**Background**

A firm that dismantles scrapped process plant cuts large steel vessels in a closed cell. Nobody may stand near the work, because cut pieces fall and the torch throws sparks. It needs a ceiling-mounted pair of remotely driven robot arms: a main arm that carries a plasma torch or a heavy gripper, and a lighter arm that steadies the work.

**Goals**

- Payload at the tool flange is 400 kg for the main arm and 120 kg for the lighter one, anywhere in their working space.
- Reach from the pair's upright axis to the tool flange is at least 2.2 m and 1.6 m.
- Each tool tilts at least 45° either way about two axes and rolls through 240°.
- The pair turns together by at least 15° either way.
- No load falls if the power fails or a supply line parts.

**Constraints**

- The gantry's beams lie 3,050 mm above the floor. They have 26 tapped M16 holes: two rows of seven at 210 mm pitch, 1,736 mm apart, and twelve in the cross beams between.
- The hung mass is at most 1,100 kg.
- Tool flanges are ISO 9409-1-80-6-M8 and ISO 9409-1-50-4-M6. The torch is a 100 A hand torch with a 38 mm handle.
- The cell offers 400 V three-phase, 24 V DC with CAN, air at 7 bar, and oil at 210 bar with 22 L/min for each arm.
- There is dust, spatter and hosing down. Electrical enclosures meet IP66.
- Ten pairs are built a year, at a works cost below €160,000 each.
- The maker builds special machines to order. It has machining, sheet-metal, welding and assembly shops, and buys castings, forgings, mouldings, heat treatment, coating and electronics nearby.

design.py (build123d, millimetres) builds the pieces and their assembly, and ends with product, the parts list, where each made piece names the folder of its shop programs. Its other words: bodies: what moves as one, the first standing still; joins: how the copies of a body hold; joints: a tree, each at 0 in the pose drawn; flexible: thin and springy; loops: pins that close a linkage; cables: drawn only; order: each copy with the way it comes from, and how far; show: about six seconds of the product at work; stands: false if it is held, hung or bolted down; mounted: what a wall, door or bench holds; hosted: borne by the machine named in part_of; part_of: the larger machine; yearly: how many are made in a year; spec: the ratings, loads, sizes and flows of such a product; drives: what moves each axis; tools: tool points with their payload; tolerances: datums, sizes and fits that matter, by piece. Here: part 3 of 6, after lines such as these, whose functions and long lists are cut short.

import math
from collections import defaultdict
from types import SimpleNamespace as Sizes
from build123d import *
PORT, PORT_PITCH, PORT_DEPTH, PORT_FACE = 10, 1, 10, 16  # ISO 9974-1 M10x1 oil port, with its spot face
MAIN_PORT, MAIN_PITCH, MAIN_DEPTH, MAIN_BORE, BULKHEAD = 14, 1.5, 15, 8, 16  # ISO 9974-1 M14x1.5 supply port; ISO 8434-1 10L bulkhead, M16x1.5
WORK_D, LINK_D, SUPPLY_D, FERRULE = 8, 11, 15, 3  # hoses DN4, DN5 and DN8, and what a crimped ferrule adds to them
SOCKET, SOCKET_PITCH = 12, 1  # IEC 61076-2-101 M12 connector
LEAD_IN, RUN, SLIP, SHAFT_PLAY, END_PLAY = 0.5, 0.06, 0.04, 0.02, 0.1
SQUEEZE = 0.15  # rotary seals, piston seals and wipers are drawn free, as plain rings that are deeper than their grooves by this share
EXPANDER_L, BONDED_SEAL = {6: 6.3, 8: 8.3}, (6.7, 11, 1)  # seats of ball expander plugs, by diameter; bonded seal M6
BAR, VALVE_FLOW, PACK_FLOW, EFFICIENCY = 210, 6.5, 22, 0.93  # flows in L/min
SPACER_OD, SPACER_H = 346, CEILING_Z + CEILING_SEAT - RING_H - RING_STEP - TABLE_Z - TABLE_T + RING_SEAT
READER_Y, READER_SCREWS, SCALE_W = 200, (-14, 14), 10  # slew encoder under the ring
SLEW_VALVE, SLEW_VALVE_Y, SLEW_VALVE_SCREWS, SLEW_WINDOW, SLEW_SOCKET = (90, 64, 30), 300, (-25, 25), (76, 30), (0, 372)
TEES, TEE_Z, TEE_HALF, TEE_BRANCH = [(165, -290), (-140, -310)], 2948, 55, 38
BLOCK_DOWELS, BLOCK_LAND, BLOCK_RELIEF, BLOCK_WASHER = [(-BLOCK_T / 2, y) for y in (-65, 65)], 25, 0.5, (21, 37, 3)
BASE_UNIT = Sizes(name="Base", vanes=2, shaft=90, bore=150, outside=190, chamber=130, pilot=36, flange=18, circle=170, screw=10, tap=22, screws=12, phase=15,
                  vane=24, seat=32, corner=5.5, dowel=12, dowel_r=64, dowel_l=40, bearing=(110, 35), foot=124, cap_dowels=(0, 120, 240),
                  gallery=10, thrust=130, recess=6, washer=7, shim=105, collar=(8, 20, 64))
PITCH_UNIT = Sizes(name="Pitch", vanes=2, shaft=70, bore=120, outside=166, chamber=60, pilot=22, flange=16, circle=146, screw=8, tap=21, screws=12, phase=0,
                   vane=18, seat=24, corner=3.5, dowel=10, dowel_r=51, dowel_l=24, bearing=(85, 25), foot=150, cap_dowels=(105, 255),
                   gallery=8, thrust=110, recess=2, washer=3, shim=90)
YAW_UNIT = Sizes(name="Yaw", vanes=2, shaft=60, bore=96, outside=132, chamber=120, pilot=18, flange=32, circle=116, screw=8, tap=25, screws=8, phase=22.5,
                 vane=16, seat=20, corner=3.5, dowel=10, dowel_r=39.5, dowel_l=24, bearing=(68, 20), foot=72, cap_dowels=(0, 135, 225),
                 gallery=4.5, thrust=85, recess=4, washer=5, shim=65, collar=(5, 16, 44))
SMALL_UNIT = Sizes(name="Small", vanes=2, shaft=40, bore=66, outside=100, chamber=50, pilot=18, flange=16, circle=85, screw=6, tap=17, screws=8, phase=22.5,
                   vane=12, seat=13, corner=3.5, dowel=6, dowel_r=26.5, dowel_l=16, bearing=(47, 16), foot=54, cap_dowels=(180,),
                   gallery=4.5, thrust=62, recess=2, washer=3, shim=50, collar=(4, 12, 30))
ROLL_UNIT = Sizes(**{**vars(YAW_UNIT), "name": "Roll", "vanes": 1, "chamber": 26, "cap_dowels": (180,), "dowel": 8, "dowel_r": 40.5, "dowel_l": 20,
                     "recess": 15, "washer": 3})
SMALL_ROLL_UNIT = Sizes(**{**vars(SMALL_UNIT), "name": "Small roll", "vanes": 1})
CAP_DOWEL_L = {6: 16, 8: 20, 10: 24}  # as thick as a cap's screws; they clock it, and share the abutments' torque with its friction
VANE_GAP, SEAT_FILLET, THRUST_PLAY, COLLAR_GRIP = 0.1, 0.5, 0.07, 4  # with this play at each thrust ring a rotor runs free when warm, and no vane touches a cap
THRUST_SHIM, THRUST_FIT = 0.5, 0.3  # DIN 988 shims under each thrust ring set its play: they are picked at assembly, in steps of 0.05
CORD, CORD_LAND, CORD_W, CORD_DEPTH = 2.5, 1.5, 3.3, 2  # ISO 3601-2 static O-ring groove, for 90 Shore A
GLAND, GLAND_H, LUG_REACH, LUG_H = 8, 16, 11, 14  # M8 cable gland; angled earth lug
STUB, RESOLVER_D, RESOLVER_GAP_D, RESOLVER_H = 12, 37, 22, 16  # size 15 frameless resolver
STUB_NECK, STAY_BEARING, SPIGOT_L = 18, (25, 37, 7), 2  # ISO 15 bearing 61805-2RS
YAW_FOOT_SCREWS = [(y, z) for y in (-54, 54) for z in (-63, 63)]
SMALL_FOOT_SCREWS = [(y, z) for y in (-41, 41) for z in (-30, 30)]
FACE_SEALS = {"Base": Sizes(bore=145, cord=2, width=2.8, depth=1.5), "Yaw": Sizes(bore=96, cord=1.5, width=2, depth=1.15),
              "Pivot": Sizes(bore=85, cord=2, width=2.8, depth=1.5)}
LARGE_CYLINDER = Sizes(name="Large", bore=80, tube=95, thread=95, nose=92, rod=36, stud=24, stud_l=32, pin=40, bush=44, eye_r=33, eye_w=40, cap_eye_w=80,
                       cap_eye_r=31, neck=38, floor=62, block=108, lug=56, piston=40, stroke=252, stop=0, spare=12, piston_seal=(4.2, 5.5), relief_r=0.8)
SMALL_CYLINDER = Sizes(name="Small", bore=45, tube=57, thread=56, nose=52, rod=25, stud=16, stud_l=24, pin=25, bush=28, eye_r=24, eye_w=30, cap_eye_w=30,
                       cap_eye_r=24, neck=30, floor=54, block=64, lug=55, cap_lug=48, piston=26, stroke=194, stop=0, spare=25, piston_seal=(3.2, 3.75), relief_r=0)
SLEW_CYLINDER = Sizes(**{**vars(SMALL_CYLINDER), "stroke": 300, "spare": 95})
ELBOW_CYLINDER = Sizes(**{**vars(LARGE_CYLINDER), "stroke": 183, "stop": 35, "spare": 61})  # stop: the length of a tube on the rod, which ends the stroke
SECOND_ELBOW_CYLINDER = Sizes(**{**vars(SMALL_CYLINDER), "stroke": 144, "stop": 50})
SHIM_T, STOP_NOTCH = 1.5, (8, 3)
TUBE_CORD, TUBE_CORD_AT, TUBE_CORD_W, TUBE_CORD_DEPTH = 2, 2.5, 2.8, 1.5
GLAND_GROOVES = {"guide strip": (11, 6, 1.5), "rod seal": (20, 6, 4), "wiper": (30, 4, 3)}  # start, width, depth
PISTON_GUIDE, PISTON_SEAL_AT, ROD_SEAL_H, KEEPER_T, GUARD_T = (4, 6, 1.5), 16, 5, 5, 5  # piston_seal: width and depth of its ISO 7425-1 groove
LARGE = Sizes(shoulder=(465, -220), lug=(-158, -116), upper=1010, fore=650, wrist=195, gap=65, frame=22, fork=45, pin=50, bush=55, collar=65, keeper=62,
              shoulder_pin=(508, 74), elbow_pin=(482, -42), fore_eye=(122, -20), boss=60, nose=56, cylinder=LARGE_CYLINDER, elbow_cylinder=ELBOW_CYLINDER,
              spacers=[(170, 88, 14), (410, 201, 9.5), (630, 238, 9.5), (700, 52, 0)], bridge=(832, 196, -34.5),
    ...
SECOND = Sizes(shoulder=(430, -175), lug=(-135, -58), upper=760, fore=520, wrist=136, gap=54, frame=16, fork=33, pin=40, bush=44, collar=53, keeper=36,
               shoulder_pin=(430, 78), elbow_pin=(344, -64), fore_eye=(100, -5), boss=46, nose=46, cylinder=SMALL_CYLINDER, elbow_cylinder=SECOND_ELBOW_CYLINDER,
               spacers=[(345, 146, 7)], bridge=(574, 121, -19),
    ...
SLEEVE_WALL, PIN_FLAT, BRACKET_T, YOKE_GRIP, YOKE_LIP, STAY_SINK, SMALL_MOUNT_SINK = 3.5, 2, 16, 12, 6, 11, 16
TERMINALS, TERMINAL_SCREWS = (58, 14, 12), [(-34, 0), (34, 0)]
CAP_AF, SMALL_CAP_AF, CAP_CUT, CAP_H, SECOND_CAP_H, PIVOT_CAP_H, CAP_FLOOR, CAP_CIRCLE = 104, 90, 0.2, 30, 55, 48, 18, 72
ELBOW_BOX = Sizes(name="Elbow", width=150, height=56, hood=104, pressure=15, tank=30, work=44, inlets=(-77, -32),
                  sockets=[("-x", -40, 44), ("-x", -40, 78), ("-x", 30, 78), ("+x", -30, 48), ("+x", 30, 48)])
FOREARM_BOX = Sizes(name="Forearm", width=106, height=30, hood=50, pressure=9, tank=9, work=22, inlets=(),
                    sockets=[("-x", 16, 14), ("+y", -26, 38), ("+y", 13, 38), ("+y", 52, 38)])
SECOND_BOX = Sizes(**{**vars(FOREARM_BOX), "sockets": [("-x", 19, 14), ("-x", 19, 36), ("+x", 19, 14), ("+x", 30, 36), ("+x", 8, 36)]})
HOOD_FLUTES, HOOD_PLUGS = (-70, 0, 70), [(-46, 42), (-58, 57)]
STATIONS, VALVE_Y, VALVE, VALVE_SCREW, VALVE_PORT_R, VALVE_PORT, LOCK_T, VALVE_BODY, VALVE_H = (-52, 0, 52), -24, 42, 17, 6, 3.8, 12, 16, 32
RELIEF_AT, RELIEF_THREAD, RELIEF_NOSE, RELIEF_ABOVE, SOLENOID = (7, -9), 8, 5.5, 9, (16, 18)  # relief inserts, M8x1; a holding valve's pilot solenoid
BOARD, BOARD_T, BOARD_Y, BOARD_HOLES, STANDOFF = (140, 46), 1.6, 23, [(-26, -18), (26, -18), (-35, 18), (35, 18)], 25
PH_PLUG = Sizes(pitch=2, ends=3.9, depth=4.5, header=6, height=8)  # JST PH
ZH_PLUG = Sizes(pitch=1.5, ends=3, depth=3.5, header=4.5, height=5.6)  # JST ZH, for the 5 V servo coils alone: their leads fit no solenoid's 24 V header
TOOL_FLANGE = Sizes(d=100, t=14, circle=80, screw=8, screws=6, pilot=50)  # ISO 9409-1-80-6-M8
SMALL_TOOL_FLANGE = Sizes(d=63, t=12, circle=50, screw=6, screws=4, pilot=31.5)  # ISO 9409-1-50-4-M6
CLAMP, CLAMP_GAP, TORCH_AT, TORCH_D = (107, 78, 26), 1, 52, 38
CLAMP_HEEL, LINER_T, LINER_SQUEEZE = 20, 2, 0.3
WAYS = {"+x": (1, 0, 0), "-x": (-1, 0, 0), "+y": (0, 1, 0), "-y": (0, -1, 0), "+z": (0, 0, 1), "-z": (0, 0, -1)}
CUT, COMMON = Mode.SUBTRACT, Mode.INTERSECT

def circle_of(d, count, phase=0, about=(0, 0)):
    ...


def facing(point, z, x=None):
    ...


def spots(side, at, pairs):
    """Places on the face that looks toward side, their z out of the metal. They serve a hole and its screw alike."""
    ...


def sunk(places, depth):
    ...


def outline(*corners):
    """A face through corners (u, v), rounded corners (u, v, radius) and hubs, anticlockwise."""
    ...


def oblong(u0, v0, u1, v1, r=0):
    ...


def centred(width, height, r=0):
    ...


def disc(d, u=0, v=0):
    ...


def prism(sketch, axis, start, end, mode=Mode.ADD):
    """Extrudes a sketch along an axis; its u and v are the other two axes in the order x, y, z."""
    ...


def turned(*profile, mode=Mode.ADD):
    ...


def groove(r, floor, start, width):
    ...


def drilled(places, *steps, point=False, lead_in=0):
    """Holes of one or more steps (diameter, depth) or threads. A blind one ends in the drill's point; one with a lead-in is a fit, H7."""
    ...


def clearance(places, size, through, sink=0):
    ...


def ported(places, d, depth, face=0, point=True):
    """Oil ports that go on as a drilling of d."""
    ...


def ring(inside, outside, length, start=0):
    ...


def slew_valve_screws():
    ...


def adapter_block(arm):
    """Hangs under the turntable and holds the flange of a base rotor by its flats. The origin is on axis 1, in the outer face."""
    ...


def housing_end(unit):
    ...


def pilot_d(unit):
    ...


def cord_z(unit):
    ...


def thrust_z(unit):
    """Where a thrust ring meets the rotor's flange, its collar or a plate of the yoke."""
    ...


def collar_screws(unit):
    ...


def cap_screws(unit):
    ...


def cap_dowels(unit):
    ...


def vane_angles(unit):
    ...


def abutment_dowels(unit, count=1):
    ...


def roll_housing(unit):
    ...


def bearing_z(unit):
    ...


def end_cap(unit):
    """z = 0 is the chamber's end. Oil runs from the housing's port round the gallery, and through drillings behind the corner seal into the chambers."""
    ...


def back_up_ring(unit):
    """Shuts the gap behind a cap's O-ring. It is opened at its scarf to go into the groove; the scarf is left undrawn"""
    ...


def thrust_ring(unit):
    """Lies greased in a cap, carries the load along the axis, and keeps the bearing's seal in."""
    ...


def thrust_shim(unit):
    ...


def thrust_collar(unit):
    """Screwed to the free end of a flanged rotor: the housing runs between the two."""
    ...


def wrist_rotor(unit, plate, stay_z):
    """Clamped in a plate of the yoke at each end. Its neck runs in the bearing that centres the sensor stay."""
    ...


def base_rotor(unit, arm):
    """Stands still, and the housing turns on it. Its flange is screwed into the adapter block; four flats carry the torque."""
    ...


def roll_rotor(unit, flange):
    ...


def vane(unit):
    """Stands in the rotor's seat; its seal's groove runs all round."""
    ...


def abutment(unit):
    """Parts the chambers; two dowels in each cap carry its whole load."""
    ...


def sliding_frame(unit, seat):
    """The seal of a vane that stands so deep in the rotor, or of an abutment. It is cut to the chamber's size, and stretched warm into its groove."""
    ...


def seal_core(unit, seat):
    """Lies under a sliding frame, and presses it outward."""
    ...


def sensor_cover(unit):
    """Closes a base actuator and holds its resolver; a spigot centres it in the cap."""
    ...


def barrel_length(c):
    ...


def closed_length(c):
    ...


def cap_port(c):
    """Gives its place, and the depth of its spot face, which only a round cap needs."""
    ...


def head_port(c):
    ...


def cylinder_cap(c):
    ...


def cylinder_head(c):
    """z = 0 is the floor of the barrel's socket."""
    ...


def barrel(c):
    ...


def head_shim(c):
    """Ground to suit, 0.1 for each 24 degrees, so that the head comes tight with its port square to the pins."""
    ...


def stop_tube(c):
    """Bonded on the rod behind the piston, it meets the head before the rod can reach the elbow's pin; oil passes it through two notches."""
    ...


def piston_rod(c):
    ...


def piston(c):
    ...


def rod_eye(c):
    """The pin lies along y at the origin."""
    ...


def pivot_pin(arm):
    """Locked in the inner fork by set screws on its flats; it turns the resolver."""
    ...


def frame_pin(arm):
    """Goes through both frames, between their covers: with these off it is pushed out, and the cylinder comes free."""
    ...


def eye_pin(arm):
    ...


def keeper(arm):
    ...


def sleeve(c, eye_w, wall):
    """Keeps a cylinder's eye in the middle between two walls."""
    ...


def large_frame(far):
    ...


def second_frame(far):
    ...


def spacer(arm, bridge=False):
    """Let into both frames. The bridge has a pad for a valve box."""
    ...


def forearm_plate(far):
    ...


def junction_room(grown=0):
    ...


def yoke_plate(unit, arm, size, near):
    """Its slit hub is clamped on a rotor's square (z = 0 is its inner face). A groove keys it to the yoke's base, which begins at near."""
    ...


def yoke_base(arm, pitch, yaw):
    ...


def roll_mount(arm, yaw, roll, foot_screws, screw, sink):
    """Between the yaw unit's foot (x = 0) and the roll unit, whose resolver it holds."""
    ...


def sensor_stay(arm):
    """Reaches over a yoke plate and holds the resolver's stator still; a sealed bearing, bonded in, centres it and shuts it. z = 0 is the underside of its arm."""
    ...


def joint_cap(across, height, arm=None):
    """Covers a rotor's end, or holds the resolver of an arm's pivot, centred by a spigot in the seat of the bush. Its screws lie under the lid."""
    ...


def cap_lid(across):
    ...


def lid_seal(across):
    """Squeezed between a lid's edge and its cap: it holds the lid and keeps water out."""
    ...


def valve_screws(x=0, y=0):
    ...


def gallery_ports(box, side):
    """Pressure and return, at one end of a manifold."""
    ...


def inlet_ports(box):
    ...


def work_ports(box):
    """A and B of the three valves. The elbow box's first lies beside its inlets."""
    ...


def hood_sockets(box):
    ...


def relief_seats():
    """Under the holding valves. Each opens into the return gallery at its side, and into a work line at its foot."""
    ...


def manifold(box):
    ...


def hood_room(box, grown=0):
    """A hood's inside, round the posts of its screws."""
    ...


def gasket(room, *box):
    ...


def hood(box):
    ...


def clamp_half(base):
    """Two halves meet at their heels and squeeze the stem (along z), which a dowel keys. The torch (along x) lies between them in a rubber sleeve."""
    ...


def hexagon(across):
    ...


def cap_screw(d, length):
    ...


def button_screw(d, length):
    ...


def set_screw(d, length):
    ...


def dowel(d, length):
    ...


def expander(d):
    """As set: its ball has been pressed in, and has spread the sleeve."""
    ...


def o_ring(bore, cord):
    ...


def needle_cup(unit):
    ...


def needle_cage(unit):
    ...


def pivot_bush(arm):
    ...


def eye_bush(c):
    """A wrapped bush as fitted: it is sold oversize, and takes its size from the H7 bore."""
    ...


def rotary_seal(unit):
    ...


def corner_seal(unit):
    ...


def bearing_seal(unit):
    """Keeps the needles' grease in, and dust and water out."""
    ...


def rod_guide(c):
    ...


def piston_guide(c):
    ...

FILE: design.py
def rod_seal(c):
    """A U-cup as fitted, its heel on z = 0; each lip stands out 0.5 more when free."""
    depth = GLAND_GROOVES["rod seal"][2]
    flank = [(0.3, 1), (0.12, 1), (0, 0.82), (0.05, 0.4), (0.02, 0.06), (0.07, 0)]  # shares of the section's width and height
    lips = [(c.rod / 2 + u * depth, v * ROD_SEAL_H) for u, v in flank + [(1 - u, v) for u, v in flank[::-1]]]
    with BuildPart() as cup:
        revolve((Plane.XZ * outline(((c.rod + depth) / 2, 0.55 * ROD_SEAL_H, 0.1 * depth), *lips)).faces(), Axis.Z)
    return cup.part


def wiper(c):
    start, width, depth = GLAND_GROOVES["wiper"]
    return ring(c.rod - 2 * SQUEEZE * depth, c.rod + 2 * depth, width - 0.2, start + 0.1)


def piston_seal(c):
    width, depth = c.piston_seal
    return ring(c.bore - 2 * depth, c.bore + 2 * SQUEEZE * depth, width - 0.2, PISTON_SEAL_AT + 0.1)


BANJO_TAIL, ELBOW_TAIL, FITTING_L, PLUG_L, TORCH_PLUG_L, TORCH_PLUG_R = (38, 0, 11), (62, 0, 40), 46, 54, 110, 22
BANJO_H, LINE_VALVE_L = 16, 16


def banjo_fitting(hose):
    with BuildPart() as banjo:
        turned((0, 0), (7.5, 0), (7.5, BANJO_H, 0.5), (0, BANJO_H))
        prism(disc(8, 0, BANJO_TAIL[2]), "x", 0, 14)
        prism(disc(hose + FERRULE, 0, BANJO_TAIL[2]), "x", 14, BANJO_TAIL[0])
        prism(disc(PORT + 0.2), "z", 0, BANJO_H, CUT)
        prism(disc(min(hose / 2, 5), 0, BANJO_TAIL[2]), "x", 0, BANJO_TAIL[0], CUT)
    return banjo.part


def hollow_screw(bore):
    """A banjo's screw. A burst valve is such a screw with a sprung plate in its bore; its inside is left undrawn"""
    with BuildPart() as screw:
        turned((0, -8), (PORT / 2, -8, LEAD_IN), (PORT / 2, BANJO_H), (0, BANJO_H))
        prism(hexagon(13), "z", BANJO_H, BANJO_H + 4)
        prism(disc(bore), "z", -8, BANJO_H - 2, CUT)
        prism(disc(4, 0, BANJO_TAIL[2]), "x", -PORT, PORT, CUT)
    return screw.part


def make_line_burst_valve():
    with BuildPart() as valve:
        turned((0, -8), (PORT / 2, -8, LEAD_IN), (PORT / 2, 0), (0, 0))
        prism(hexagon(14), "z", 0, LINE_VALVE_L)
        drilled(spots("+z", LINE_VALVE_L, [(0, 0)]), (PORT, PORT_DEPTH), (4.5, LINE_VALVE_L + 8))
    return valve.part


def hose_fitting(hose, stud=PORT, stud_l=8, bore=5, across=14):
    r = (hose + FERRULE) / 2
    with BuildPart() as fitting:
        turned((0, -stud_l), (stud / 2, -stud_l, LEAD_IN), (stud / 2, 20), (r, 20), (r, FITTING_L, 1), (0, FITTING_L))
        prism(hexagon(across), "z", 0, 6)
        prism(hexagon(min(across, 19)), "z", 8, 17)
        prism(disc(bore), "z", -stud_l, FITTING_L, CUT)
    return fitting.part


def make_bulkhead_nut():
    with BuildPart() as nut:
        prism(hexagon(22) - disc(BULKHEAD), "z", 0, 6)
    return nut.part


def elbow_fitting(hose, stud=PORT, stud_l=8, bore=5, across=14):
    reach, _, rise = ELBOW_TAIL
    with BuildPart() as fitting:
        turned((bore / 2, -stud_l), (stud / 2, -stud_l, LEAD_IN), (stud / 2, rise - 18), (bore / 2, rise - 18))
        prism(hexagon(across) - disc(bore), "z", 0, 15)
        revolve((Pos(0, 0, rise - 18) * (disc(stud) - disc(bore))).faces(), Axis((18, 0, rise - 18), (0, 1, 0)), 90)
        prism(disc(stud, 0, rise) - disc(bore, 0, rise), "x", 18, 30)
        prism(disc(hose + FERRULE, 0, rise) - disc(bore, 0, rise), "x", 30, reach)
    return fitting.part


def slew_valve_ports():
    length, _, height = SLEW_VALVE
    return spots("+x", length / 2, [(SLEW_VALVE_Y, -height / 2)]) + spots("-x", -length / 2, [(SLEW_VALVE_Y, -height / 2)])


def make_slew_relief_valve():
    """Both slew lines pass through it: in from above, through the window in the ceiling plate, and out at its ends."""
    length, width, height = SLEW_VALVE
    with BuildPart() as valve:
        prism(Pos(0, SLEW_VALVE_Y) * centred(length, width, 2), "z", -height, 0)
        prism([Pos(x, -height / 2) * hexagon(19) for x in (-22, 22)], "y", SLEW_VALVE_Y, SLEW_VALVE_Y + width)  # its two cartridges
        ported(slew_valve_ports(), 6, length / 2 - 20)
        ported(spots("+z", 0, [(x, SLEW_VALVE_Y) for x in (-22, 22)]), 5, height / 2)
        clearance(spots("-z", -height, slew_valve_screws()), 6, height, 6)
    return valve.part


def make_hose_tee():
    with BuildPart() as tee:
        prism(centred(16, 16, 2), "x", -12, 12)
        for side in (-1, 1):
            prism(hexagon(14), "x", side * 12, side * 26)
            prism(disc(SUPPLY_D + FERRULE), "x", side * 26, side * TEE_HALF)
        prism(disc(LINK_D + FERRULE), "y", 8, TEE_BRANCH)
        prism(disc(6), "x", -TEE_HALF, TEE_HALF, CUT)
        prism(disc(5), "y", 0, TEE_BRANCH, CUT)
    return tee.part


def make_cable_gland():
    with BuildPart() as gland:
        turned((2.5, -6), (GLAND / 2, -6, LEAD_IN), (GLAND / 2, 0), (5, 0), (5, GLAND_H, 1.5), (2.5, GLAND_H))
        prism(hexagon(11) - disc(5), "z", 0, 4)
        prism(hexagon(11) - disc(5), "z", 7, 13)
    return gland.part


def board_plug(pins, series=PH_PLUG):
    """A header on the board with its plug in it; the rib keys them."""
    length = series.pitch * (pins - 1) + series.ends
    with BuildPart() as plug:
        prism(centred(length, series.depth), "z", 0, series.header)
        prism(centred(series.pitch * pins - 0.2, series.depth - 1.2), "z", series.header, series.height)
        prism(oblong(-series.pitch, 0, series.pitch, series.depth / 2), "z", series.header, series.height)
    return plug.part


def make_port_plug():
    with BuildPart() as plug:
        turned((0, -8), (PORT / 2, -8, LEAD_IN), (PORT / 2, 0), (7, 0), (7, 4, LEAD_IN), (0, 4))
        prism(hexagon(5), "z", -2, 4, CUT)
    return plug.part


def make_servo_valve():
    with BuildPart() as valve:
        prism(centred(VALVE, VALVE, 3), "z", 0, VALVE_BODY)
        turned((0, VALVE_BODY), (16, VALVE_BODY), (16, VALVE_H, 3), (0, VALVE_H))  # torque motor
        clearance(spots("+z", VALVE_BODY, valve_screws()), 4, VALVE_BODY)
        drilled(spots("-z", 0, circle_of(2 * VALVE_PORT_R, 4)), (VALVE_PORT, 6))
    return valve.part


def make_holding_valve():
    with BuildPart() as valve:
        prism(centred(VALVE, VALVE, 3), "z", 0, LOCK_T)
        prism(disc(SOLENOID[0], 0, SOLENOID[0] / 2 + 1), "y", VALVE / 2 + 0.5, VALVE / 2 + SOLENOID[1])
        prism(disc(8, 0, LOCK_T / 2 + 1), "y", VALVE / 2, VALVE / 2 + 0.5)
        clearance(spots("+z", LOCK_T, valve_screws()), 4, LOCK_T)
        drilled(spots("+z", LOCK_T, circle_of(2 * VALVE_PORT_R, 4)), (VALVE_PORT, LOCK_T))
    return valve.part


def make_relief_valve():
    nose, seat = (RELIEF_NOSE - SLIP) / 2, -RELIEF_ABOVE - 4.5
    with BuildPart() as valve:
        turned((0, seat - 4), (nose, seat - 4, 0.3), (nose, seat), (3.4, seat), (3.4, seat + 1), (3, seat + 1), (3, -5.3), (RELIEF_THREAD / 2, -5.3, LEAD_IN),
               (RELIEF_THREAD / 2, -0.3), (0, -0.3))
        prism(hexagon(4), "z", -3, 0, CUT)
    return valve.part


def make_pressure_sensor():
    with BuildPart() as sensor:
        turned((0, -8), (4, -8, LEAD_IN), (4, 0), (6, 0), (6, 12), (0, 12))
        prism(hexagon(10), "z", 12, 18)
    return sensor.part


def make_board_standoff():
    with BuildPart() as standoff:
        prism(hexagon(5.5), "z", 0, STANDOFF)
        prism(disc(3), "z", -6, 0)
        drilled(spots("+z", STANDOFF, [(0, 0)]), (3, 8))
    return standoff.part


def make_panel_socket():
    with BuildPart() as socket:
        turned((0, -4), (SOCKET / 2, -4, LEAD_IN), (SOCKET / 2, 14), (0, 14))
        prism(hexagon(15), "z", 0, 4)
    return socket.part


def make_cable_plug():
    with BuildPart() as plug:
        turned((SOCKET / 2, 5), (8, 5), (8, 18), (6.5, 18), (6.5, 21), (8, 21), (7.5, 40), (5, 42), (4.5, PLUG_L), (0, PLUG_L), (0, 14), (SOCKET / 2, 14))
    return plug.part


def make_socket_cap():
    with BuildPart() as cap:
        turned((SOCKET / 2, 5), (8, 5), (8, 20, 1), (0, 20), (0, 14), (SOCKET / 2, 14))
    return cap.part


def make_terminal_strip():
    length, width, height = TERMINALS
    with BuildPart() as strip:
        prism(centred(length + 18, width, 2), "z", 0, 2)
        prism(centred(length, width), "z", 2, height)
        clearance(spots("+z", 2, TERMINAL_SCREWS), 3, 2)
    return strip.part


def make_earth_lug():
    with BuildPart() as lug:
        prism(disc(12) - disc(6.4), "z", 0, 1)
        prism(oblong(5, -2.5, 12, 2.5), "z", 0, 1)
        prism(disc(6, LUG_REACH, 0), "z", 0, LUG_H)
    return lug.part


# The torch's handle lies along z, with its middle in the clamp; its neck leans back and its head looks forward, along x.
TORCH_TAIL, TORCH_NECK, TORCH_KNEE, TORCH_HEAD_ANGLE = -82, (-14, 0, 122), (-20, 0, 146), 62
BOOT_RIBS, BOOT_L = 6, 60


def torch_head_place():
    return Pos(TORCH_KNEE) * Rot(0, TORCH_HEAD_ANGLE, 0)


def make_torch_handle():
    with BuildPart() as handle:
        turned((0, TORCH_TAIL), (16, TORCH_TAIL), (TORCH_D / 2, TORCH_TAIL + 12), (TORCH_D / 2, 44), (0, 44))
        loft([(Pos(x, 0, z) * disc(d)).face() for x, z, d in ((0, 44, TORCH_D), (-3, 64, 42), (-10, 95, 31), (TORCH_NECK[0], TORCH_NECK[2], 26))])
    return handle.part


def make_torch_head():
    with BuildPart() as head:
        loft([(Pos(TORCH_NECK) * disc(20)).face(), (Pos(TORCH_KNEE) * disc(20)).face()])
        with Locations(torch_head_place() * Pos(0, 0, 6)):
            Cylinder(15, 40)
    return head.part


def make_torch_nozzle():
    with BuildPart() as nozzle:
        turned((0, 26), (13, 26), (13, 46), (8, 54), (4, 56), (2.5, 70), (0, 70))
    return nozzle.part


def make_torch_connector():
    """The lead's far end, which goes into the power source"""
    with BuildPart() as plug:
        turned((0, 0), (14, 0, 1), (14, 10), (TORCH_PLUG_R, 10, 2), (TORCH_PLUG_R, 70), (11, TORCH_PLUG_L), (0, TORCH_PLUG_L))
    return plug.part


def make_torch_trigger():
    with BuildPart() as trigger:
        prism(outline((TORCH_D / 2, 40), (33, 40, 3), (31, 62, 10), (19, 76), (19, 71), (27, 60, 8), (28, 44), (TORCH_D / 2, 44)), "y", -5, 5)
    return trigger.part


def make_torch_boot():
    pitch = BOOT_L / BOOT_RIBS
    ribs = [p for k in range(BOOT_RIBS) for p in groove(15 - k / 2, 13 - k / 2, TORCH_TAIL - (k + 0.3) * pitch, -0.4 * pitch)]
    with BuildPart() as boot:
        turned((0, TORCH_TAIL), (15, TORCH_TAIL), *ribs, (12, TORCH_TAIL - BOOT_L), (0, TORCH_TAIL - BOOT_L))
    return boot.part


# ================================================================ the pieces of each family, by size
def make_adapter_block():
    return adapter_block(LARGE)


def make_second_adapter_block():
    return adapter_block(SECOND)


def make_roll_housing():
    return roll_housing(ROLL_UNIT)


def make_second_roll_housing():
    return roll_housing(SMALL_ROLL_UNIT)


def make_base_end_cap():
    return end_cap(BASE_UNIT)


def make_base_thrust_ring():
    return thrust_ring(BASE_UNIT)


def make_base_vane():
    return vane(BASE_UNIT)


def make_base_abutment():
    return abutment(BASE_UNIT)


def make_base_vane_seal():
    return sliding_frame(BASE_UNIT, BASE_UNIT.seat)


def make_base_vane_seal_core():
    return seal_core(BASE_UNIT, BASE_UNIT.seat)


def make_base_abutment_seal():
    return sliding_frame(BASE_UNIT, 0)


def make_base_abutment_seal_core():
    return seal_core(BASE_UNIT, 0)


def make_pitch_end_cap():
    return end_cap(PITCH_UNIT)


def make_pitch_thrust_ring():
    return thrust_ring(PITCH_UNIT)


def make_pitch_vane():
    return vane(PITCH_UNIT)


def make_pitch_abutment():
    return abutment(PITCH_UNIT)


def make_pitch_vane_seal():
    return sliding_frame(PITCH_UNIT, PITCH_UNIT.seat)


def make_pitch_vane_seal_core():
    return seal_core(PITCH_UNIT, PITCH_UNIT.seat)


def make_pitch_abutment_seal():
    return sliding_frame(PITCH_UNIT, 0)


def make_pitch_abutment_seal_core():
    return seal_core(PITCH_UNIT, 0)


def make_yaw_end_cap():
    return end_cap(YAW_UNIT)


def make_yaw_thrust_ring():
    return thrust_ring(YAW_UNIT)


def make_yaw_vane():
    return vane(YAW_UNIT)


def make_yaw_abutment():
    return abutment(YAW_UNIT)


def make_yaw_vane_seal():
    return sliding_frame(YAW_UNIT, YAW_UNIT.seat)


def make_yaw_vane_seal_core():
    return seal_core(YAW_UNIT, YAW_UNIT.seat)


def make_yaw_abutment_seal():
    return sliding_frame(YAW_UNIT, 0)


def make_yaw_abutment_seal_core():
    return seal_core(YAW_UNIT, 0)


def make_roll_end_cap():
    return end_cap(ROLL_UNIT)


def make_roll_thrust_ring():
    return thrust_ring(ROLL_UNIT)


def make_roll_vane():
    return vane(ROLL_UNIT)


def make_roll_abutment():
    return abutment(ROLL_UNIT)


def make_roll_vane_seal():
    return sliding_frame(ROLL_UNIT, ROLL_UNIT.seat)


def make_roll_vane_seal_core():
    return seal_core(ROLL_UNIT, ROLL_UNIT.seat)


def make_roll_abutment_seal():
    return sliding_frame(ROLL_UNIT, 0)


def make_roll_abutment_seal_core():
    return seal_core(ROLL_UNIT, 0)

def make_small_end_cap():
    return end_cap(SMALL_UNIT)


def make_small_thrust_ring():
    return thrust_ring(SMALL_UNIT)


def make_small_vane():
    return vane(SMALL_UNIT)


def make_small_abutment():
    return abutment(SMALL_UNIT)


def make_small_vane_seal():
    return sliding_frame(SMALL_UNIT, SMALL_UNIT.seat)


def make_small_vane_seal_core():
    return seal_core(SMALL_UNIT, SMALL_UNIT.seat)


def make_small_abutment_seal():
    return sliding_frame(SMALL_UNIT, 0)


def make_small_abutment_seal_core():
    return seal_core(SMALL_UNIT, 0)


def make_second_roll_end_cap():
    return end_cap(SMALL_ROLL_UNIT)


def make_base_rotor():
    return base_rotor(BASE_UNIT, LARGE)


def make_second_base_rotor():
    return base_rotor(YAW_UNIT, SECOND)


def make_pitch_rotor():
    return wrist_rotor(PITCH_UNIT, LARGE.cheek[1], housing_end(PITCH_UNIT) + LARGE.stay[3])


def make_yaw_rotor():
    return wrist_rotor(YAW_UNIT, LARGE.yoke_arm[1], LARGE.mount[2] + LARGE.stay[3])


def make_small_rotor():
    return wrist_rotor(SMALL_UNIT, SECOND.cheek[1], SECOND.mount[2] + SECOND.stay[3])


def make_roll_rotor():
    return roll_rotor(ROLL_UNIT, TOOL_FLANGE)


def make_second_roll_rotor():
    return roll_rotor(SMALL_ROLL_UNIT, SMALL_TOOL_FLANGE)


def make_thrust_collar_90():
    return thrust_collar(BASE_UNIT)


def make_thrust_collar_60():
    return thrust_collar(YAW_UNIT)


def make_thrust_collar_40():
    return thrust_collar(SMALL_UNIT)


def make_sensor_cover():
    return sensor_cover(BASE_UNIT)


def make_second_sensor_cover():
    return sensor_cover(YAW_UNIT)


def make_large_cylinder_cap():
    return cylinder_cap(LARGE_CYLINDER)


def make_large_cylinder_head():
    return cylinder_head(LARGE_CYLINDER)


def make_large_head_shim():
    return head_shim(LARGE_CYLINDER)


def make_large_cylinder_barrel():
    return barrel(LARGE_CYLINDER)


def make_large_piston_rod():
    return piston_rod(LARGE_CYLINDER)


def make_large_piston():
    return piston(LARGE_CYLINDER)


def make_large_rod_eye():
    return rod_eye(LARGE_CYLINDER)


def make_small_cylinder_cap():
    return cylinder_cap(SMALL_CYLINDER)


def make_small_cylinder_head():
    return cylinder_head(SMALL_CYLINDER)


def make_small_head_shim():
    return head_shim(SMALL_CYLINDER)


def make_small_cylinder_barrel():
    return barrel(SMALL_CYLINDER)


def make_small_piston_rod():
    return piston_rod(SMALL_CYLINDER)


def make_small_piston():
    return piston(SMALL_CYLINDER)


def make_small_rod_eye():
    return rod_eye(SMALL_CYLINDER)


def make_slew_cylinder_barrel():
    return barrel(SLEW_CYLINDER)


def make_slew_piston_rod():
    return piston_rod(SLEW_CYLINDER)


def make_elbow_cylinder_barrel():
    return barrel(ELBOW_CYLINDER)


def make_elbow_piston_rod():
    return piston_rod(ELBOW_CYLINDER)


def make_large_stop_tube():
    return stop_tube(ELBOW_CYLINDER)


def make_small_stop_tube():
    return stop_tube(SECOND_ELBOW_CYLINDER)


def make_pivot_pin():
    return pivot_pin(LARGE)


def make_frame_pin():
    return frame_pin(LARGE)


def make_eye_pin():
    return eye_pin(LARGE)


def make_keeper():
    return keeper(LARGE)


def make_fork_sleeve():
    return sleeve(LARGE.cylinder, LARGE.cylinder.eye_w, LARGE.fork)


def make_frame_sleeve():
    return sleeve(LARGE.cylinder, LARGE.cylinder.cap_eye_w, LARGE.gap)


def make_near_frame():
    return large_frame(far=False)


def make_far_frame():
    return large_frame(far=True)


def make_frame_spacer():
    return spacer(LARGE)


def make_manifold_bridge():
    return spacer(LARGE, bridge=True)


def make_sensor_stay():
    return sensor_stay(LARGE)


def make_second_pivot_pin():
    return pivot_pin(SECOND)


def make_second_frame_pin():
    return frame_pin(SECOND)


def make_second_eye_pin():
    return eye_pin(SECOND)


def make_second_keeper():
    return keeper(SECOND)


def make_second_fork_sleeve():
    return sleeve(SECOND.cylinder, SECOND.cylinder.eye_w, SECOND.fork)


def make_second_frame_sleeve():
    return sleeve(SECOND.cylinder, SECOND.cylinder.cap_eye_w, SECOND.gap)


def make_second_near_frame():
    return second_frame(far=False)


def make_second_far_frame():
    return second_frame(far=True)


def make_second_frame_spacer():
    return spacer(SECOND)


def make_second_manifold_bridge():
    return spacer(SECOND, bridge=True)


def make_second_sensor_stay():
    return sensor_stay(SECOND)


def make_near_forearm_plate():
    return forearm_plate(far=False)


def make_far_forearm_plate():
    return forearm_plate(far=True)


def make_yoke_cheek():
    return yoke_plate(PITCH_UNIT, LARGE, LARGE.cheek, LARGE.yoke[0])


def make_yoke_arm():
    return yoke_plate(YAW_UNIT, LARGE, LARGE.yoke_arm, LARGE.wrist - LARGE.yoke[1])


def make_second_yoke_plate():
    return yoke_plate(SMALL_UNIT, SECOND, SECOND.cheek, SECOND.yoke[0])


def make_yoke_base():
    return yoke_base(LARGE, PITCH_UNIT, YAW_UNIT)


def make_second_yoke_base():
    return yoke_base(SECOND, SMALL_UNIT, SMALL_UNIT)


def make_roll_mount():
    return roll_mount(LARGE, YAW_UNIT, ROLL_UNIT, YAW_FOOT_SCREWS, 10, 0)


def make_second_roll_mount():
    return roll_mount(SECOND, SMALL_UNIT, SMALL_ROLL_UNIT, SMALL_FOOT_SCREWS, 8, SMALL_MOUNT_SINK)


def make_pivot_cap():
    return joint_cap(CAP_AF, PIVOT_CAP_H, LARGE)


def make_second_pivot_cap():
    return joint_cap(CAP_AF, PIVOT_CAP_H, SECOND)


def make_wrist_cap():
    return joint_cap(CAP_AF, CAP_H)


def make_second_wrist_cap():
    return joint_cap(CAP_AF, SECOND_CAP_H)


def make_small_wrist_cap():
    return joint_cap(SMALL_CAP_AF, CAP_H)


def make_cap_lid():
    return cap_lid(CAP_AF)


def make_small_cap_lid():
    return cap_lid(SMALL_CAP_AF)


def make_lid_seal():
    return lid_seal(CAP_AF)


def make_small_lid_seal():
    return lid_seal(SMALL_CAP_AF)


def make_elbow_manifold():
    return manifold(ELBOW_BOX)


def make_elbow_hood():
    return hood(ELBOW_BOX)


def make_forearm_manifold():
    return manifold(FOREARM_BOX)


def make_forearm_hood():
    return hood(FOREARM_BOX)


def make_elbow_hood_seal():
    return gasket(hood_room, ELBOW_BOX)


def make_forearm_hood_seal():
    return gasket(hood_room, FOREARM_BOX)


def make_junction_box_seal():
    return gasket(junction_room)


def make_second_hood():
    return hood(SECOND_BOX)


def make_clamp_base():
    return clamp_half(base=True)


def make_clamp_lid():
    return clamp_half(base=False)


def make_slew_encoder_scale():
    return ring(SPACER_OD + 0.1, SPACER_OD + 4, SCALE_W)


def make_needle_bearing_90_cup():
    return needle_cup(BASE_UNIT)


def make_needle_bearing_90_needles():
    return needle_cage(BASE_UNIT)


def make_rotary_seal_90():
    return rotary_seal(BASE_UNIT)


def make_corner_seal_150():
    return corner_seal(BASE_UNIT)


def make_bearing_seal_90():
    return bearing_seal(BASE_UNIT)


def make_cap_o_ring_150():
    return o_ring(pilot_d(BASE_UNIT) - 2 * CORD_DEPTH, CORD)


def make_back_up_ring_150():
    return back_up_ring(BASE_UNIT)


def make_thrust_shim_105():
    return thrust_shim(BASE_UNIT)


def make_needle_bearing_70_cup():
    return needle_cup(PITCH_UNIT)


def make_needle_bearing_70_needles():
    return needle_cage(PITCH_UNIT)


def make_rotary_seal_70():
    return rotary_seal(PITCH_UNIT)


def make_corner_seal_120():
    return corner_seal(PITCH_UNIT)


def make_bearing_seal_70():
    return bearing_seal(PITCH_UNIT)


def make_cap_o_ring_120():
    return o_ring(pilot_d(PITCH_UNIT) - 2 * CORD_DEPTH, CORD)


def make_back_up_ring_120():
    return back_up_ring(PITCH_UNIT)


def make_thrust_shim_90():
    return thrust_shim(PITCH_UNIT)


def make_needle_bearing_60_cup():
    return needle_cup(YAW_UNIT)


def make_needle_bearing_60_needles():
    return needle_cage(YAW_UNIT)


def make_rotary_seal_60():
    return rotary_seal(YAW_UNIT)


def make_corner_seal_96():
    return corner_seal(YAW_UNIT)


def make_bearing_seal_60():
    return bearing_seal(YAW_UNIT)


def make_cap_o_ring_96():
    return o_ring(pilot_d(YAW_UNIT) - 2 * CORD_DEPTH, CORD)


def make_back_up_ring_96():
    return back_up_ring(YAW_UNIT)


def make_thrust_shim_65():
    return thrust_shim(YAW_UNIT)


def make_needle_bearing_40_cup():
    return needle_cup(SMALL_UNIT)


def make_needle_bearing_40_needles():
    return needle_cage(SMALL_UNIT)


def make_rotary_seal_40():
    return rotary_seal(SMALL_UNIT)


def make_corner_seal_66():
    return corner_seal(SMALL_UNIT)


def make_bearing_seal_40():
    return bearing_seal(SMALL_UNIT)


def make_cap_o_ring_66():
    return o_ring(pilot_d(SMALL_UNIT) - 2 * CORD_DEPTH, CORD)


def make_back_up_ring_66():
    return back_up_ring(SMALL_UNIT)


def make_thrust_shim_50():
    return thrust_shim(SMALL_UNIT)


def make_face_o_ring_145():
    return o_ring(FACE_SEALS["Base"].bore, FACE_SEALS["Base"].cord)


def make_face_o_ring_96():
    return o_ring(FACE_SEALS["Yaw"].bore, FACE_SEALS["Yaw"].cord)


def make_face_o_ring_85():
    return o_ring(FACE_SEALS["Pivot"].bore, FACE_SEALS["Pivot"].cord)


def make_large_guide_strip():
    return rod_guide(LARGE_CYLINDER)


def make_large_piston_guide():
    return piston_guide(LARGE_CYLINDER)


def make_large_rod_seal():
    return rod_seal(LARGE_CYLINDER)


def make_large_wiper():
    return wiper(LARGE_CYLINDER)


def make_large_piston_seal():
    return piston_seal(LARGE_CYLINDER)


def make_large_barrel_o_ring():
    return o_ring(LARGE_CYLINDER.nose - 2 * TUBE_CORD_DEPTH, TUBE_CORD)


def make_large_eye_bush():
    return eye_bush(LARGE_CYLINDER)


def make_small_guide_strip():
    return rod_guide(SMALL_CYLINDER)


def make_small_piston_guide():
    return piston_guide(SMALL_CYLINDER)


def make_small_rod_seal():
    return rod_seal(SMALL_CYLINDER)


def make_small_wiper():
    return wiper(SMALL_CYLINDER)


def make_small_piston_seal():
    return piston_seal(SMALL_CYLINDER)


def make_small_barrel_o_ring():
    return o_ring(SMALL_CYLINDER.nose - 2 * TUBE_CORD_DEPTH, TUBE_CORD)


def make_small_eye_bush():
    return eye_bush(SMALL_CYLINDER)


def make_pivot_bush():
    return pivot_bush(LARGE)


def make_second_pivot_bush():
    return pivot_bush(SECOND)


def make_resolver_stator():
    return ring(RESOLVER_GAP_D + 0.6, RESOLVER_D - SLIP, RESOLVER_H)


def make_resolver_rotor():
    return ring(STUB, RESOLVER_GAP_D, RESOLVER_H)


def make_stay_bearing_outer():
    return ring(sum(STAY_BEARING[:2]) / 2 + SLIP, *STAY_BEARING[1:])


def make_stay_bearing_inner():
    return ring(STAY_BEARING[0], sum(STAY_BEARING[:2]) / 2, STAY_BEARING[2])


def make_banjo_fitting_8():
    return banjo_fitting(WORK_D)


def make_banjo_fitting_11():
    return banjo_fitting(LINK_D)


def make_banjo_fitting_15():
    return banjo_fitting(SUPPLY_D)


def make_hollow_screw():
    return hollow_screw(5.5)


def make_burst_valve():
    return hollow_screw(4.5)


def make_burst_valve_5():
    return hollow_screw(4.5)


def make_burst_valve_2():
    return hollow_screw(4.5)


def make_hose_fitting_8():
    return hose_fitting(WORK_D)


def make_hose_fitting_11():
    return hose_fitting(LINK_D)


def make_hose_fitting_15():
    return hose_fitting(SUPPLY_D)


def make_elbow_fitting_11():
    return elbow_fitting(LINK_D)


def make_elbow_fitting_15():
    return elbow_fitting(SUPPLY_D)


def make_supply_elbow():
    return elbow_fitting(SUPPLY_D, MAIN_PORT, 12, MAIN_BORE, 19)


def make_bulkhead_fitting():
    return hose_fitting(SUPPLY_D, BULKHEAD, 38, MAIN_BORE, 22)


def make_coil_plug():
    return board_plug(2, ZH_PLUG)


def make_solenoid_plug():
    return board_plug(2)


def make_sensor_plug():
    return board_plug(3)


def make_resolver_plug():
    return board_plug(7)


def make_bus_plug():
    return board_plug(6)


def make_dowel_6x16():
    return dowel(6, 16)


def make_dowel_8x20():
    return dowel(8, 20)


def make_dowel_10x24():
    return dowel(10, 24)


def make_dowel_12x40():
    return dowel(12, 40)


def make_expander_plug_6():
    return expander(6)


def make_expander_plug_8():
    return expander(8)


def make_bonded_seal():
    return ring(*BONDED_SEAL)


def make_torch_sleeve():
    return ring(TORCH_D - LINER_SQUEEZE, TORCH_D - LINER_SQUEEZE + 2 * LINER_T, CLAMP[1], -CLAMP[1] / 2)


def make_washer_m12():
    return ring(13, 24, 2.5)


def make_washer_m20():
    return ring(*BLOCK_WASHER)


def make_cover_washer():
    return ring(8.4, 24, 2)


def make_screw_m3x6():
    return cap_screw(3, 6)


def make_screw_m4x12():
    return cap_screw(4, 12)


def make_screw_m4x30():
    return cap_screw(4, 30)


def make_screw_m4x35():
    return cap_screw(4, 35)


def make_screw_m4x50():
    return cap_screw(4, 50)


def make_screw_m5x16():
    return cap_screw(5, 16)


def make_screw_m5x30():
    return cap_screw(5, 30)


def make_screw_m6x16():
    return cap_screw(6, 16)


def make_screw_m6x20():
    return cap_screw(6, 20)


def make_screw_m6x25():
    return cap_screw(6, 25)


def make_screw_m6x30():
    return cap_screw(6, 30)


def make_screw_m6x40():
    return cap_screw(6, 40)


def make_screw_m6x130():
    return cap_screw(6, 130)


def make_screw_m8x20():
    return cap_screw(8, 20)


def make_screw_m8x25():
    return cap_screw(8, 25)


def make_screw_m8x30():
    return cap_screw(8, 30)


def make_screw_m8x35():
    return cap_screw(8, 35)


def make_screw_m8x45():
    return cap_screw(8, 45)


def make_screw_m8x55():
    return cap_screw(8, 55)


def make_screw_m8x60():
    return cap_screw(8, 60)


def make_screw_m8x90():
    return cap_screw(8, 90)


def make_screw_m8x130():
    return cap_screw(8, 130)


def make_screw_m10x20():
    return cap_screw(10, 20)


def make_screw_m10x25():
    return cap_screw(10, 25)


def make_screw_m10x30():
    return cap_screw(10, 30)


def make_screw_m10x45():
    return cap_screw(10, 45)


def make_screw_m10x65():
    return cap_screw(10, 65)


def make_screw_m10x70():
    return cap_screw(10, 70)


def make_screw_m10x80():
    return cap_screw(10, 80)


def make_screw_m12x40():
    return cap_screw(12, 40)


def make_screw_m12x45():
    return cap_screw(12, 45)


def make_screw_m12x70():
    return cap_screw(12, 70)


def make_screw_m12x80():
    return cap_screw(12, 80)


def make_screw_m20x160():
    return cap_screw(20, 160)


def make_gantry_screw_m16x50():
    return cap_screw(16, 50)


def make_bright_screw_m5x6():
    return button_screw(5, 6)


def make_bright_screw_m5x12():
    return button_screw(5, 12)


def make_button_screw_m5x12():
    return button_screw(5, 12)


def make_button_screw_m8x16():
    return button_screw(8, 16)


def make_black_screw_m8x16():
    return button_screw(8, 16)


def make_set_screw_m8x20():
    return set_screw(8, 20)


# ================================================================ where each copy goes, and in which order
PLACES, BODIES = defaultdict(list), defaultdict(list)
JOINS, JOINTS, LOOPS, DRIVES, TOOLS, CABLES = [], [], [], [], [], []


def point(frame, *at):
    return [round(v, 3) for v in (frame * Pos(*at or (0, 0, 0))).position]


def heading(frame, way):
    return [round(v, 6) + 0 for v in (frame * Pos(WAYS[way])).position - frame.position]


def copies(piece, shape):
    return [place * shape for place in PLACES[piece]]


class Group:
    """What is put together aside, step by step."""

    def __init__(self, name):
        self.name, self.steps = name, []

    def put(self, piece, body, frame, places=(Location(),), way="+z", travel=250):
        """Copies at places in a frame; each comes from that way of its own."""
        names, by_way = [], defaultdict(list)
        for place in places:
            PLACES[piece].append(frame * place)
            names.append(f"{piece}-{len(PLACES[piece])}")
            by_way[tuple(heading(frame * place, way))].append(names[-1])
        BODIES[body] += names
        for source, some in by_way.items():
            self.steps.append({"put": some, "from": list(source), "travel": travel} if self.steps else {"put": some})
        return names if len(names) > 1 else names[0]

    def take(self, group, frame, way, travel=250):
        put = {"put": ["@" + group.name], **({"from": heading(frame, way), "travel": travel} if self.steps else {})}
        self.steps += [{"group": group.name, "steps": group.steps}, put]

    def screws(self, size, length, body, frame, places, kind="Screw"):
        return self.put(f"{kind} M{size}x{length}", body, frame, places, travel=length + 12)

    def sideways(self, moves):
        """The copies of the last step are brought in from the side, each by its own move, before they go home."""
        step = self.steps.pop()
        self.steps += [{"put": [name], "path": [[v * step["travel"] for v in step["from"]], list(move)]} for name, move in zip(step["put"], moves)]

    def fix(self, piece, into, how, body, frame, places=(Location(),), way="+z", travel=60):
        """Puts copies that are pressed, glued or clamped into another."""
        names = self.put(piece, body, frame, places, way, travel)
        JOINS.extend([name, into, how] for name in (names if len(places) > 1 else [names]))

    def dowels(self, d, length, into, body, frame, places, through=0):
        self.fix(f"Dowel {d}x{length}", into, "press", body, frame, sunk(places, length / 2), travel=length + through)

    def face_seal(self, seal, body, frame):
        """An O-ring in the groove of a face that looks toward -z."""
        self.put(f"Face O-ring {seal.bore}", body, frame * Pos(0, 0, seal.depth - seal.cord / 2), way="-z", travel=30)

    def bearing(self, rings, into, how, bodies, frame, way="+z"):
        """Both parts go in together, and the outer one is fixed."""
        self.fix(rings[0], into, how, bodies[0], frame, way=way)
        self.put(rings[1], bodies[1], frame, way=way)
        self.steps[-2]["put"] += self.steps[-1]["put"]
        del self.steps[-1]

    def banjos(self, body, frame, places, turns, hose=WORK_D, screw="Burst valve"):
        """Gives the end of each, where its hose begins."""
        places = [place * Rot(0, 0, turn) for place, turn in zip(places, turns)]
        self.put(f"Banjo fitting {hose}", body, frame, places, travel=12)
        self.put(screw, body, frame, places, travel=26)
        return [(body, frame * place * Pos(BANJO_TAIL) * Rot(0, 90, 0)) for place in places]

    def guarded(self, body, frame, places):
        """Burst valves in these ports. Gives the ports that they offer in turn."""
        self.put("Line burst valve", body, frame, places, travel=20)
        return sunk(places, -LINE_VALVE_L)

    def fittings(self, piece, body, frame, places):
        self.put(piece, body, frame, places, travel=40)
        return [(body, frame * place * Pos(0, 0, FITTING_L)) for place in places]

    def elbows(self, piece, body, frame, places, turns):
        places = [place * Rot(0, 0, turn) for place, turn in zip(places, turns)]
        self.put(piece, body, frame, places, travel=20)
        return [(body, frame * place * Pos(ELBOW_TAIL) * Rot(0, 90, 0)) for place in places]

    def gland(self, body, frame, places):
        self.put("Cable gland", body, frame, places, travel=20)
        return body, frame * places[0] * Pos(0, 0, GLAND_H)

    def earth(self, body, frame, place):
        self.put("Earth lug", body, frame * place, travel=30)
        self.screws(6, 16, body, frame, sunk([place], -1))
        return body, frame * place * Pos(LUG_REACH, 0, LUG_H)

    def connectors(self, body, frame, places):
        self.put("Panel socket", body, frame, places, travel=20)
        self.put("Cable plug", body, frame, places, travel=20)
        return [(body, frame * place * Pos(0, 0, PLUG_L)) for place in places]


def hinge(name, on, moves, frame, way, travel=None):
    JOINTS.append({"name": name, "type": "hinge", "on": on, "moves": moves, "at": point(frame), "axis": heading(frame, way),
            **({"range": list(travel)} if travel else {})})


def drive(joint, by, torques, speed, flow=VALVE_FLOW, bar=BAR):
    """torques: at full pressure, through the range. rated is the least of them and peak the greatest; the speed is no more than the flow gives."""
    most = math.floor(math.degrees(flow * bar / 0.6 / max(torques)))
    rated, peak = (10 * math.floor(EFFICIENCY * torque / 10) for torque in (min(torques), max(torques)))
    DRIVES.append({"joint": joint, "by": by, "rated": rated, "peak": peak, "speed": min(speed, most),
                   "brake": True})  # no friction brake: holding and burst valves lock the oil in


def vane_torque(unit):
    return unit.vanes * unit.chamber * (unit.bore ** 2 - unit.shaft ** 2) / 8 * BAR / 10000


def push(c, bar=BAR):
    return math.pi * c.bore ** 2 / 4 * bar / 10


def pull(c, bar=BAR):
    return push(c, bar) * (1 - (c.rod / c.bore) ** 2)


def lever(fixed, moving, angle):
    """A cylinder's lever in metres, from its two pins about the joint, when the moving one has turned clockwise by angle."""
    a, b = Vector(fixed), Vector(moving).rotate(Axis.Z, -angle)
    return a.cross(b).length / (b - a).length / 1000


def lifting_torques(c, fixed, moving, pose, travel):
    return [push(c) * lever(fixed, moving, pose + angle) for angle in range(travel[0], travel[1] + 1)]


def build_vane_unit(name, unit, pieces, frame, outer, inner, turn=0, screw=None, resolver_z=0, flanged=False):
    """pieces: housing, cap and rotor; outer and inner: the bodies of housing and rotor; turn: the rotor's angle from the middle of its travel."""
    group, turned_frame, size = Group(name), frame * Rot(0, 0, turn), unit.name.split()[0]
    caps = [frame * Rot(flip, 0, 0) * Pos(0, 0, unit.chamber / 2) for flip in (180, 0)]

    def build_cap(k):
        cap, at = Group(f"{name} cap {k + 1}"), caps[k]
        copy = cap.put(pieces[1], outer, at)
        cap.put(f"Rotary seal {unit.shaft}", outer, at, way="-z", travel=30)
        cap.put(f"Back-up ring {unit.bore}", outer, at * Pos(0, 0, cord_z(unit) + CORD_W), way="-z", travel=30)
        cap.put(f"Cap O-ring {pilot_d(unit) - 2 * CORD_DEPTH}", outer, at * Pos(0, 0, cord_z(unit) + CORD_W / 2), way="-z", travel=30)
        cap.put(f"Corner seal {unit.bore}", outer, at, way="-z", travel=30)
        cap.bearing([f"Needle bearing {unit.shaft} {part}" for part in ("cup", "needles")], copy, "press", (outer, inner), at * Pos(0, 0, bearing_z(unit)))
        cap.fix(f"Bearing seal {unit.shaft}", copy, "press", outer, at * Pos(0, 0, bearing_z(unit) + unit.bearing[1]))
        seat = at * Pos(0, 0, unit.pilot + unit.flange - unit.recess)
        cap.put(f"Thrust shim {unit.shim}", outer, seat, travel=30)
        cap.put(f"{size} thrust ring", outer, seat * Pos(0, 0, THRUST_SHIM), travel=30)
        cap.dowels(unit.dowel, unit.dowel_l, copy, outer, at, spots("-z", 0, abutment_dowels(unit, unit.vanes)))
        group.take(cap, frame, "+z", 350)

    def build_sealed(kind, k, body, at, way, travel):
        part = Group(f"{name} {kind} {k + 1}")
        part.put(f"{size} {kind}", body, at)
        part.put(f"{size} {kind} seal core", body, at, way="+x", travel=80)
        part.put(f"{size} {kind} seal", body, at, way="+x", travel=80)
        group.take(part, at, way, travel)

    group.rotor = group.put(pieces[2], inner, turned_frame)
    build_cap(0)
    for k, angle in enumerate(vane_angles(unit)):
        build_sealed("abutment", k, outer, frame * Rot(0, 0, 180 * k), "+z", 300)
        build_sealed("vane", k, inner, turned_frame * Rot(0, 0, angle), "+x", 100)
    group.housing = group.put(pieces[0], outer, frame, travel=350)
    build_cap(1)
    for at in caps:
        group.dowels(unit.screw, CAP_DOWEL_L[unit.screw], group.housing, outer, at, spots("+z", unit.pilot, cap_dowels(unit)), unit.flange)
    for at, length in zip(caps, screw or ()):
        group.screws(unit.screw, length, outer, at, spots("+z", unit.pilot + unit.flange - unit.screw, cap_screws(unit)))
    if flanged:
        collar = turned_frame * Pos(0, 0, thrust_z(unit))
        group.put(f"Thrust collar {unit.shaft}", inner, collar, travel=60)
        group.screws(*unit.collar[:2], inner, collar, spots("+z", COLLAR_GRIP, collar_screws(unit)))
    group.fix("Resolver rotor", group.rotor, "glue", inner, turned_frame * Pos(0, 0, resolver_z))
    return group


def build_cylinder(name, c, size, pin, eye, lug_side, on, to, turns, hose=WORK_D):
    """size names barrel and rod. pin and eye: frames whose y is the pin's axis; the lug looks along y x z times lug_side."""
    along, axis = eye.position - pin.position, Vector(heading(pin, "+y")) * lug_side
    frame = Plane(pin.position, x_dir=axis.cross(along.normalized()), z_dir=along).location
    out, tube, rod = along.length - closed_length(c), f"{name} barrel", f"{name} rod"
    at_piston, at_shim, at_eye = frame * Pos(0, 0, c.floor + out), frame * Pos(0, 0, c.floor + barrel_length(c)), frame * Pos(0, 0, along.length) * Rot(0, 180, 0)
    at_head = at_shim * Pos(0, 0, SHIM_T)
    group, head, plunger = Group(f"{name} cylinder"), Group(f"{name} head"), Group(f"{name} plunger")
    head.put(f"{c.name} cylinder head", tube, at_head)
    heel = sum(GLAND_GROOVES["rod seal"][:2])
    head.put(f"{c.name} guide strip", tube, at_head, travel=50)
    head.put(f"{c.name} rod seal", tube, at_head * facing((0, 0, heel), "-z"), way="-z", travel=50)
    head.put(f"{c.name} wiper", tube, at_head, travel=50)
    head.put(f"{c.name} head shim", tube, at_shim, way="-z", travel=50)
    plug = plunger.put(f"{c.name} piston", rod, at_piston)
    plunger.put(f"{c.name} piston seal", rod, at_piston, way="-z", travel=40)
    plunger.put(f"{c.name} piston guide", rod, at_piston, way="-z", travel=40)
    shank = plunger.put(f"{size} piston rod", rod, at_piston * Pos(0, 0, c.piston), travel=60)
    if c.stop:
        plunger.fix(f"{c.name} stop tube", shank, "glue", rod, at_piston * Pos(0, 0, c.piston), travel=400)
    group.by = [group.put(f"{size} cylinder barrel", tube, frame * Pos(0, 0, c.floor)), plug]
    group.put(f"{c.name} barrel O-ring", tube, frame * Pos(0, 0, c.floor + TUBE_CORD_AT + TUBE_CORD_W / 2), way="-z", travel=20)
    group.put(f"{c.name} barrel O-ring", tube, at_shim * Pos(0, 0, -TUBE_CORD_AT - TUBE_CORD_W / 2), travel=20)
    bottom = group.put(f"{c.name} cylinder cap", tube, frame, way="-z", travel=50)
    group.take(plunger, frame, "+z", 400)
    group.take(head, frame, "+z", 400)
    end = group.put(f"{c.name} rod eye", rod, at_eye, way="-z", travel=60)
    for into, body, at, width in ((bottom, tube, frame, c.cap_eye_w), (end, rod, at_eye, c.eye_w)):
        for s, side in ((1, "+y"), (-1, "-y"))[:width // c.eye_w]:
            group.fix(f"{c.name} eye bush", into, "press", body, at * facing((0, s * (width / 2 - c.eye_w), 0), side, "+z"), travel=80)
    port = sunk(*cap_port(c))
    valve = "Burst valve 5" if c in (SMALL_CYLINDER, SECOND_ELBOW_CYLINDER) else "Burst valve"
    if c is SLEW_CYLINDER:
        group.ends = group.fittings(f"Hose fitting {hose}", tube, frame, group.guarded(tube, frame, port))
    else:
        group.ends = group.banjos(tube, frame, port, turns[:1], hose, valve)
    group.ends += group.banjos(tube, at_head, head_port(c), turns[-1:], hose, valve)
    group.frame = frame
    hinge(f"{name} barrel", on, tube, pin, "+y")
    JOINTS.append({"name": f"{name} stroke", "type": "slide", "on": tube, "moves": rod, "at": point(at_head), "axis": heading(frame, "+z"),
                   "range": [round(-out, 2), round(c.stroke - out, 2)]})
    LOOPS.append({"between": [rod, to], "at": point(eye), "axis": heading(eye, "+y")})
    return group


def build_box(name, box, body, frame, supply, onward):
    """A manifold for three axes, and its hood; supply and onward are the sizes of its hoses. Gives both groups; the ends of the hoses and leads are theirs."""
    base, lid, top = Group(f"{name} manifold"), Group(f"{name} hood"), frame * Pos(0, 0, box.height)
    base.put(f"{box.name} manifold", body, frame)
    base.put("Relief valve", body, top, spots("+z", RELIEF_ABOVE - box.tank, relief_seats()), travel=60)
    ports, unused = work_ports(box), gallery_ports(box, "-x") * bool(box.inlets) + gallery_ports(box, "+x") * (not onward)
    if unused:
        base.put("Port plug", body, frame, unused, travel=20)
    base.outlets = base.fittings(f"Hose fitting {onward}", body, frame, gallery_ports(box, "+x")) if onward else []
    if box is ELBOW_BOX:
        base.work = (base.banjos(body, frame, ports[:1], [180], LINK_D, "Hollow screw") + base.fittings(f"Hose fitting {LINK_D}", body, frame, ports[1:2])
                     + base.fittings(f"Hose fitting {WORK_D}", body, frame, ports[2:]))
        base.inlets = base.elbows("Supply elbow", body, frame, inlet_ports(box), (160, 184))
    else:
        base.inlets = base.elbows(f"Elbow fitting {supply}", body, frame, gallery_ports(box, "-x"), (-96, -84))
        if box is SECOND_BOX:
            base.work = base.banjos(body, frame, ports, [-90] * len(ports), screw="Hollow screw")
        else:
            base.work = base.fittings(f"Hose fitting {WORK_D}", body, frame, ports)
    lid.put("Second hood" if box is SECOND_BOX else f"{box.name} hood", body, top)
    if box is ELBOW_BOX:
        lid.screws(3, 6, body, top, spots("-y", -box.width / 2, HOOD_PLUGS))
    lid.leads = lid.connectors(body, top, hood_sockets(box))
    return base, lid
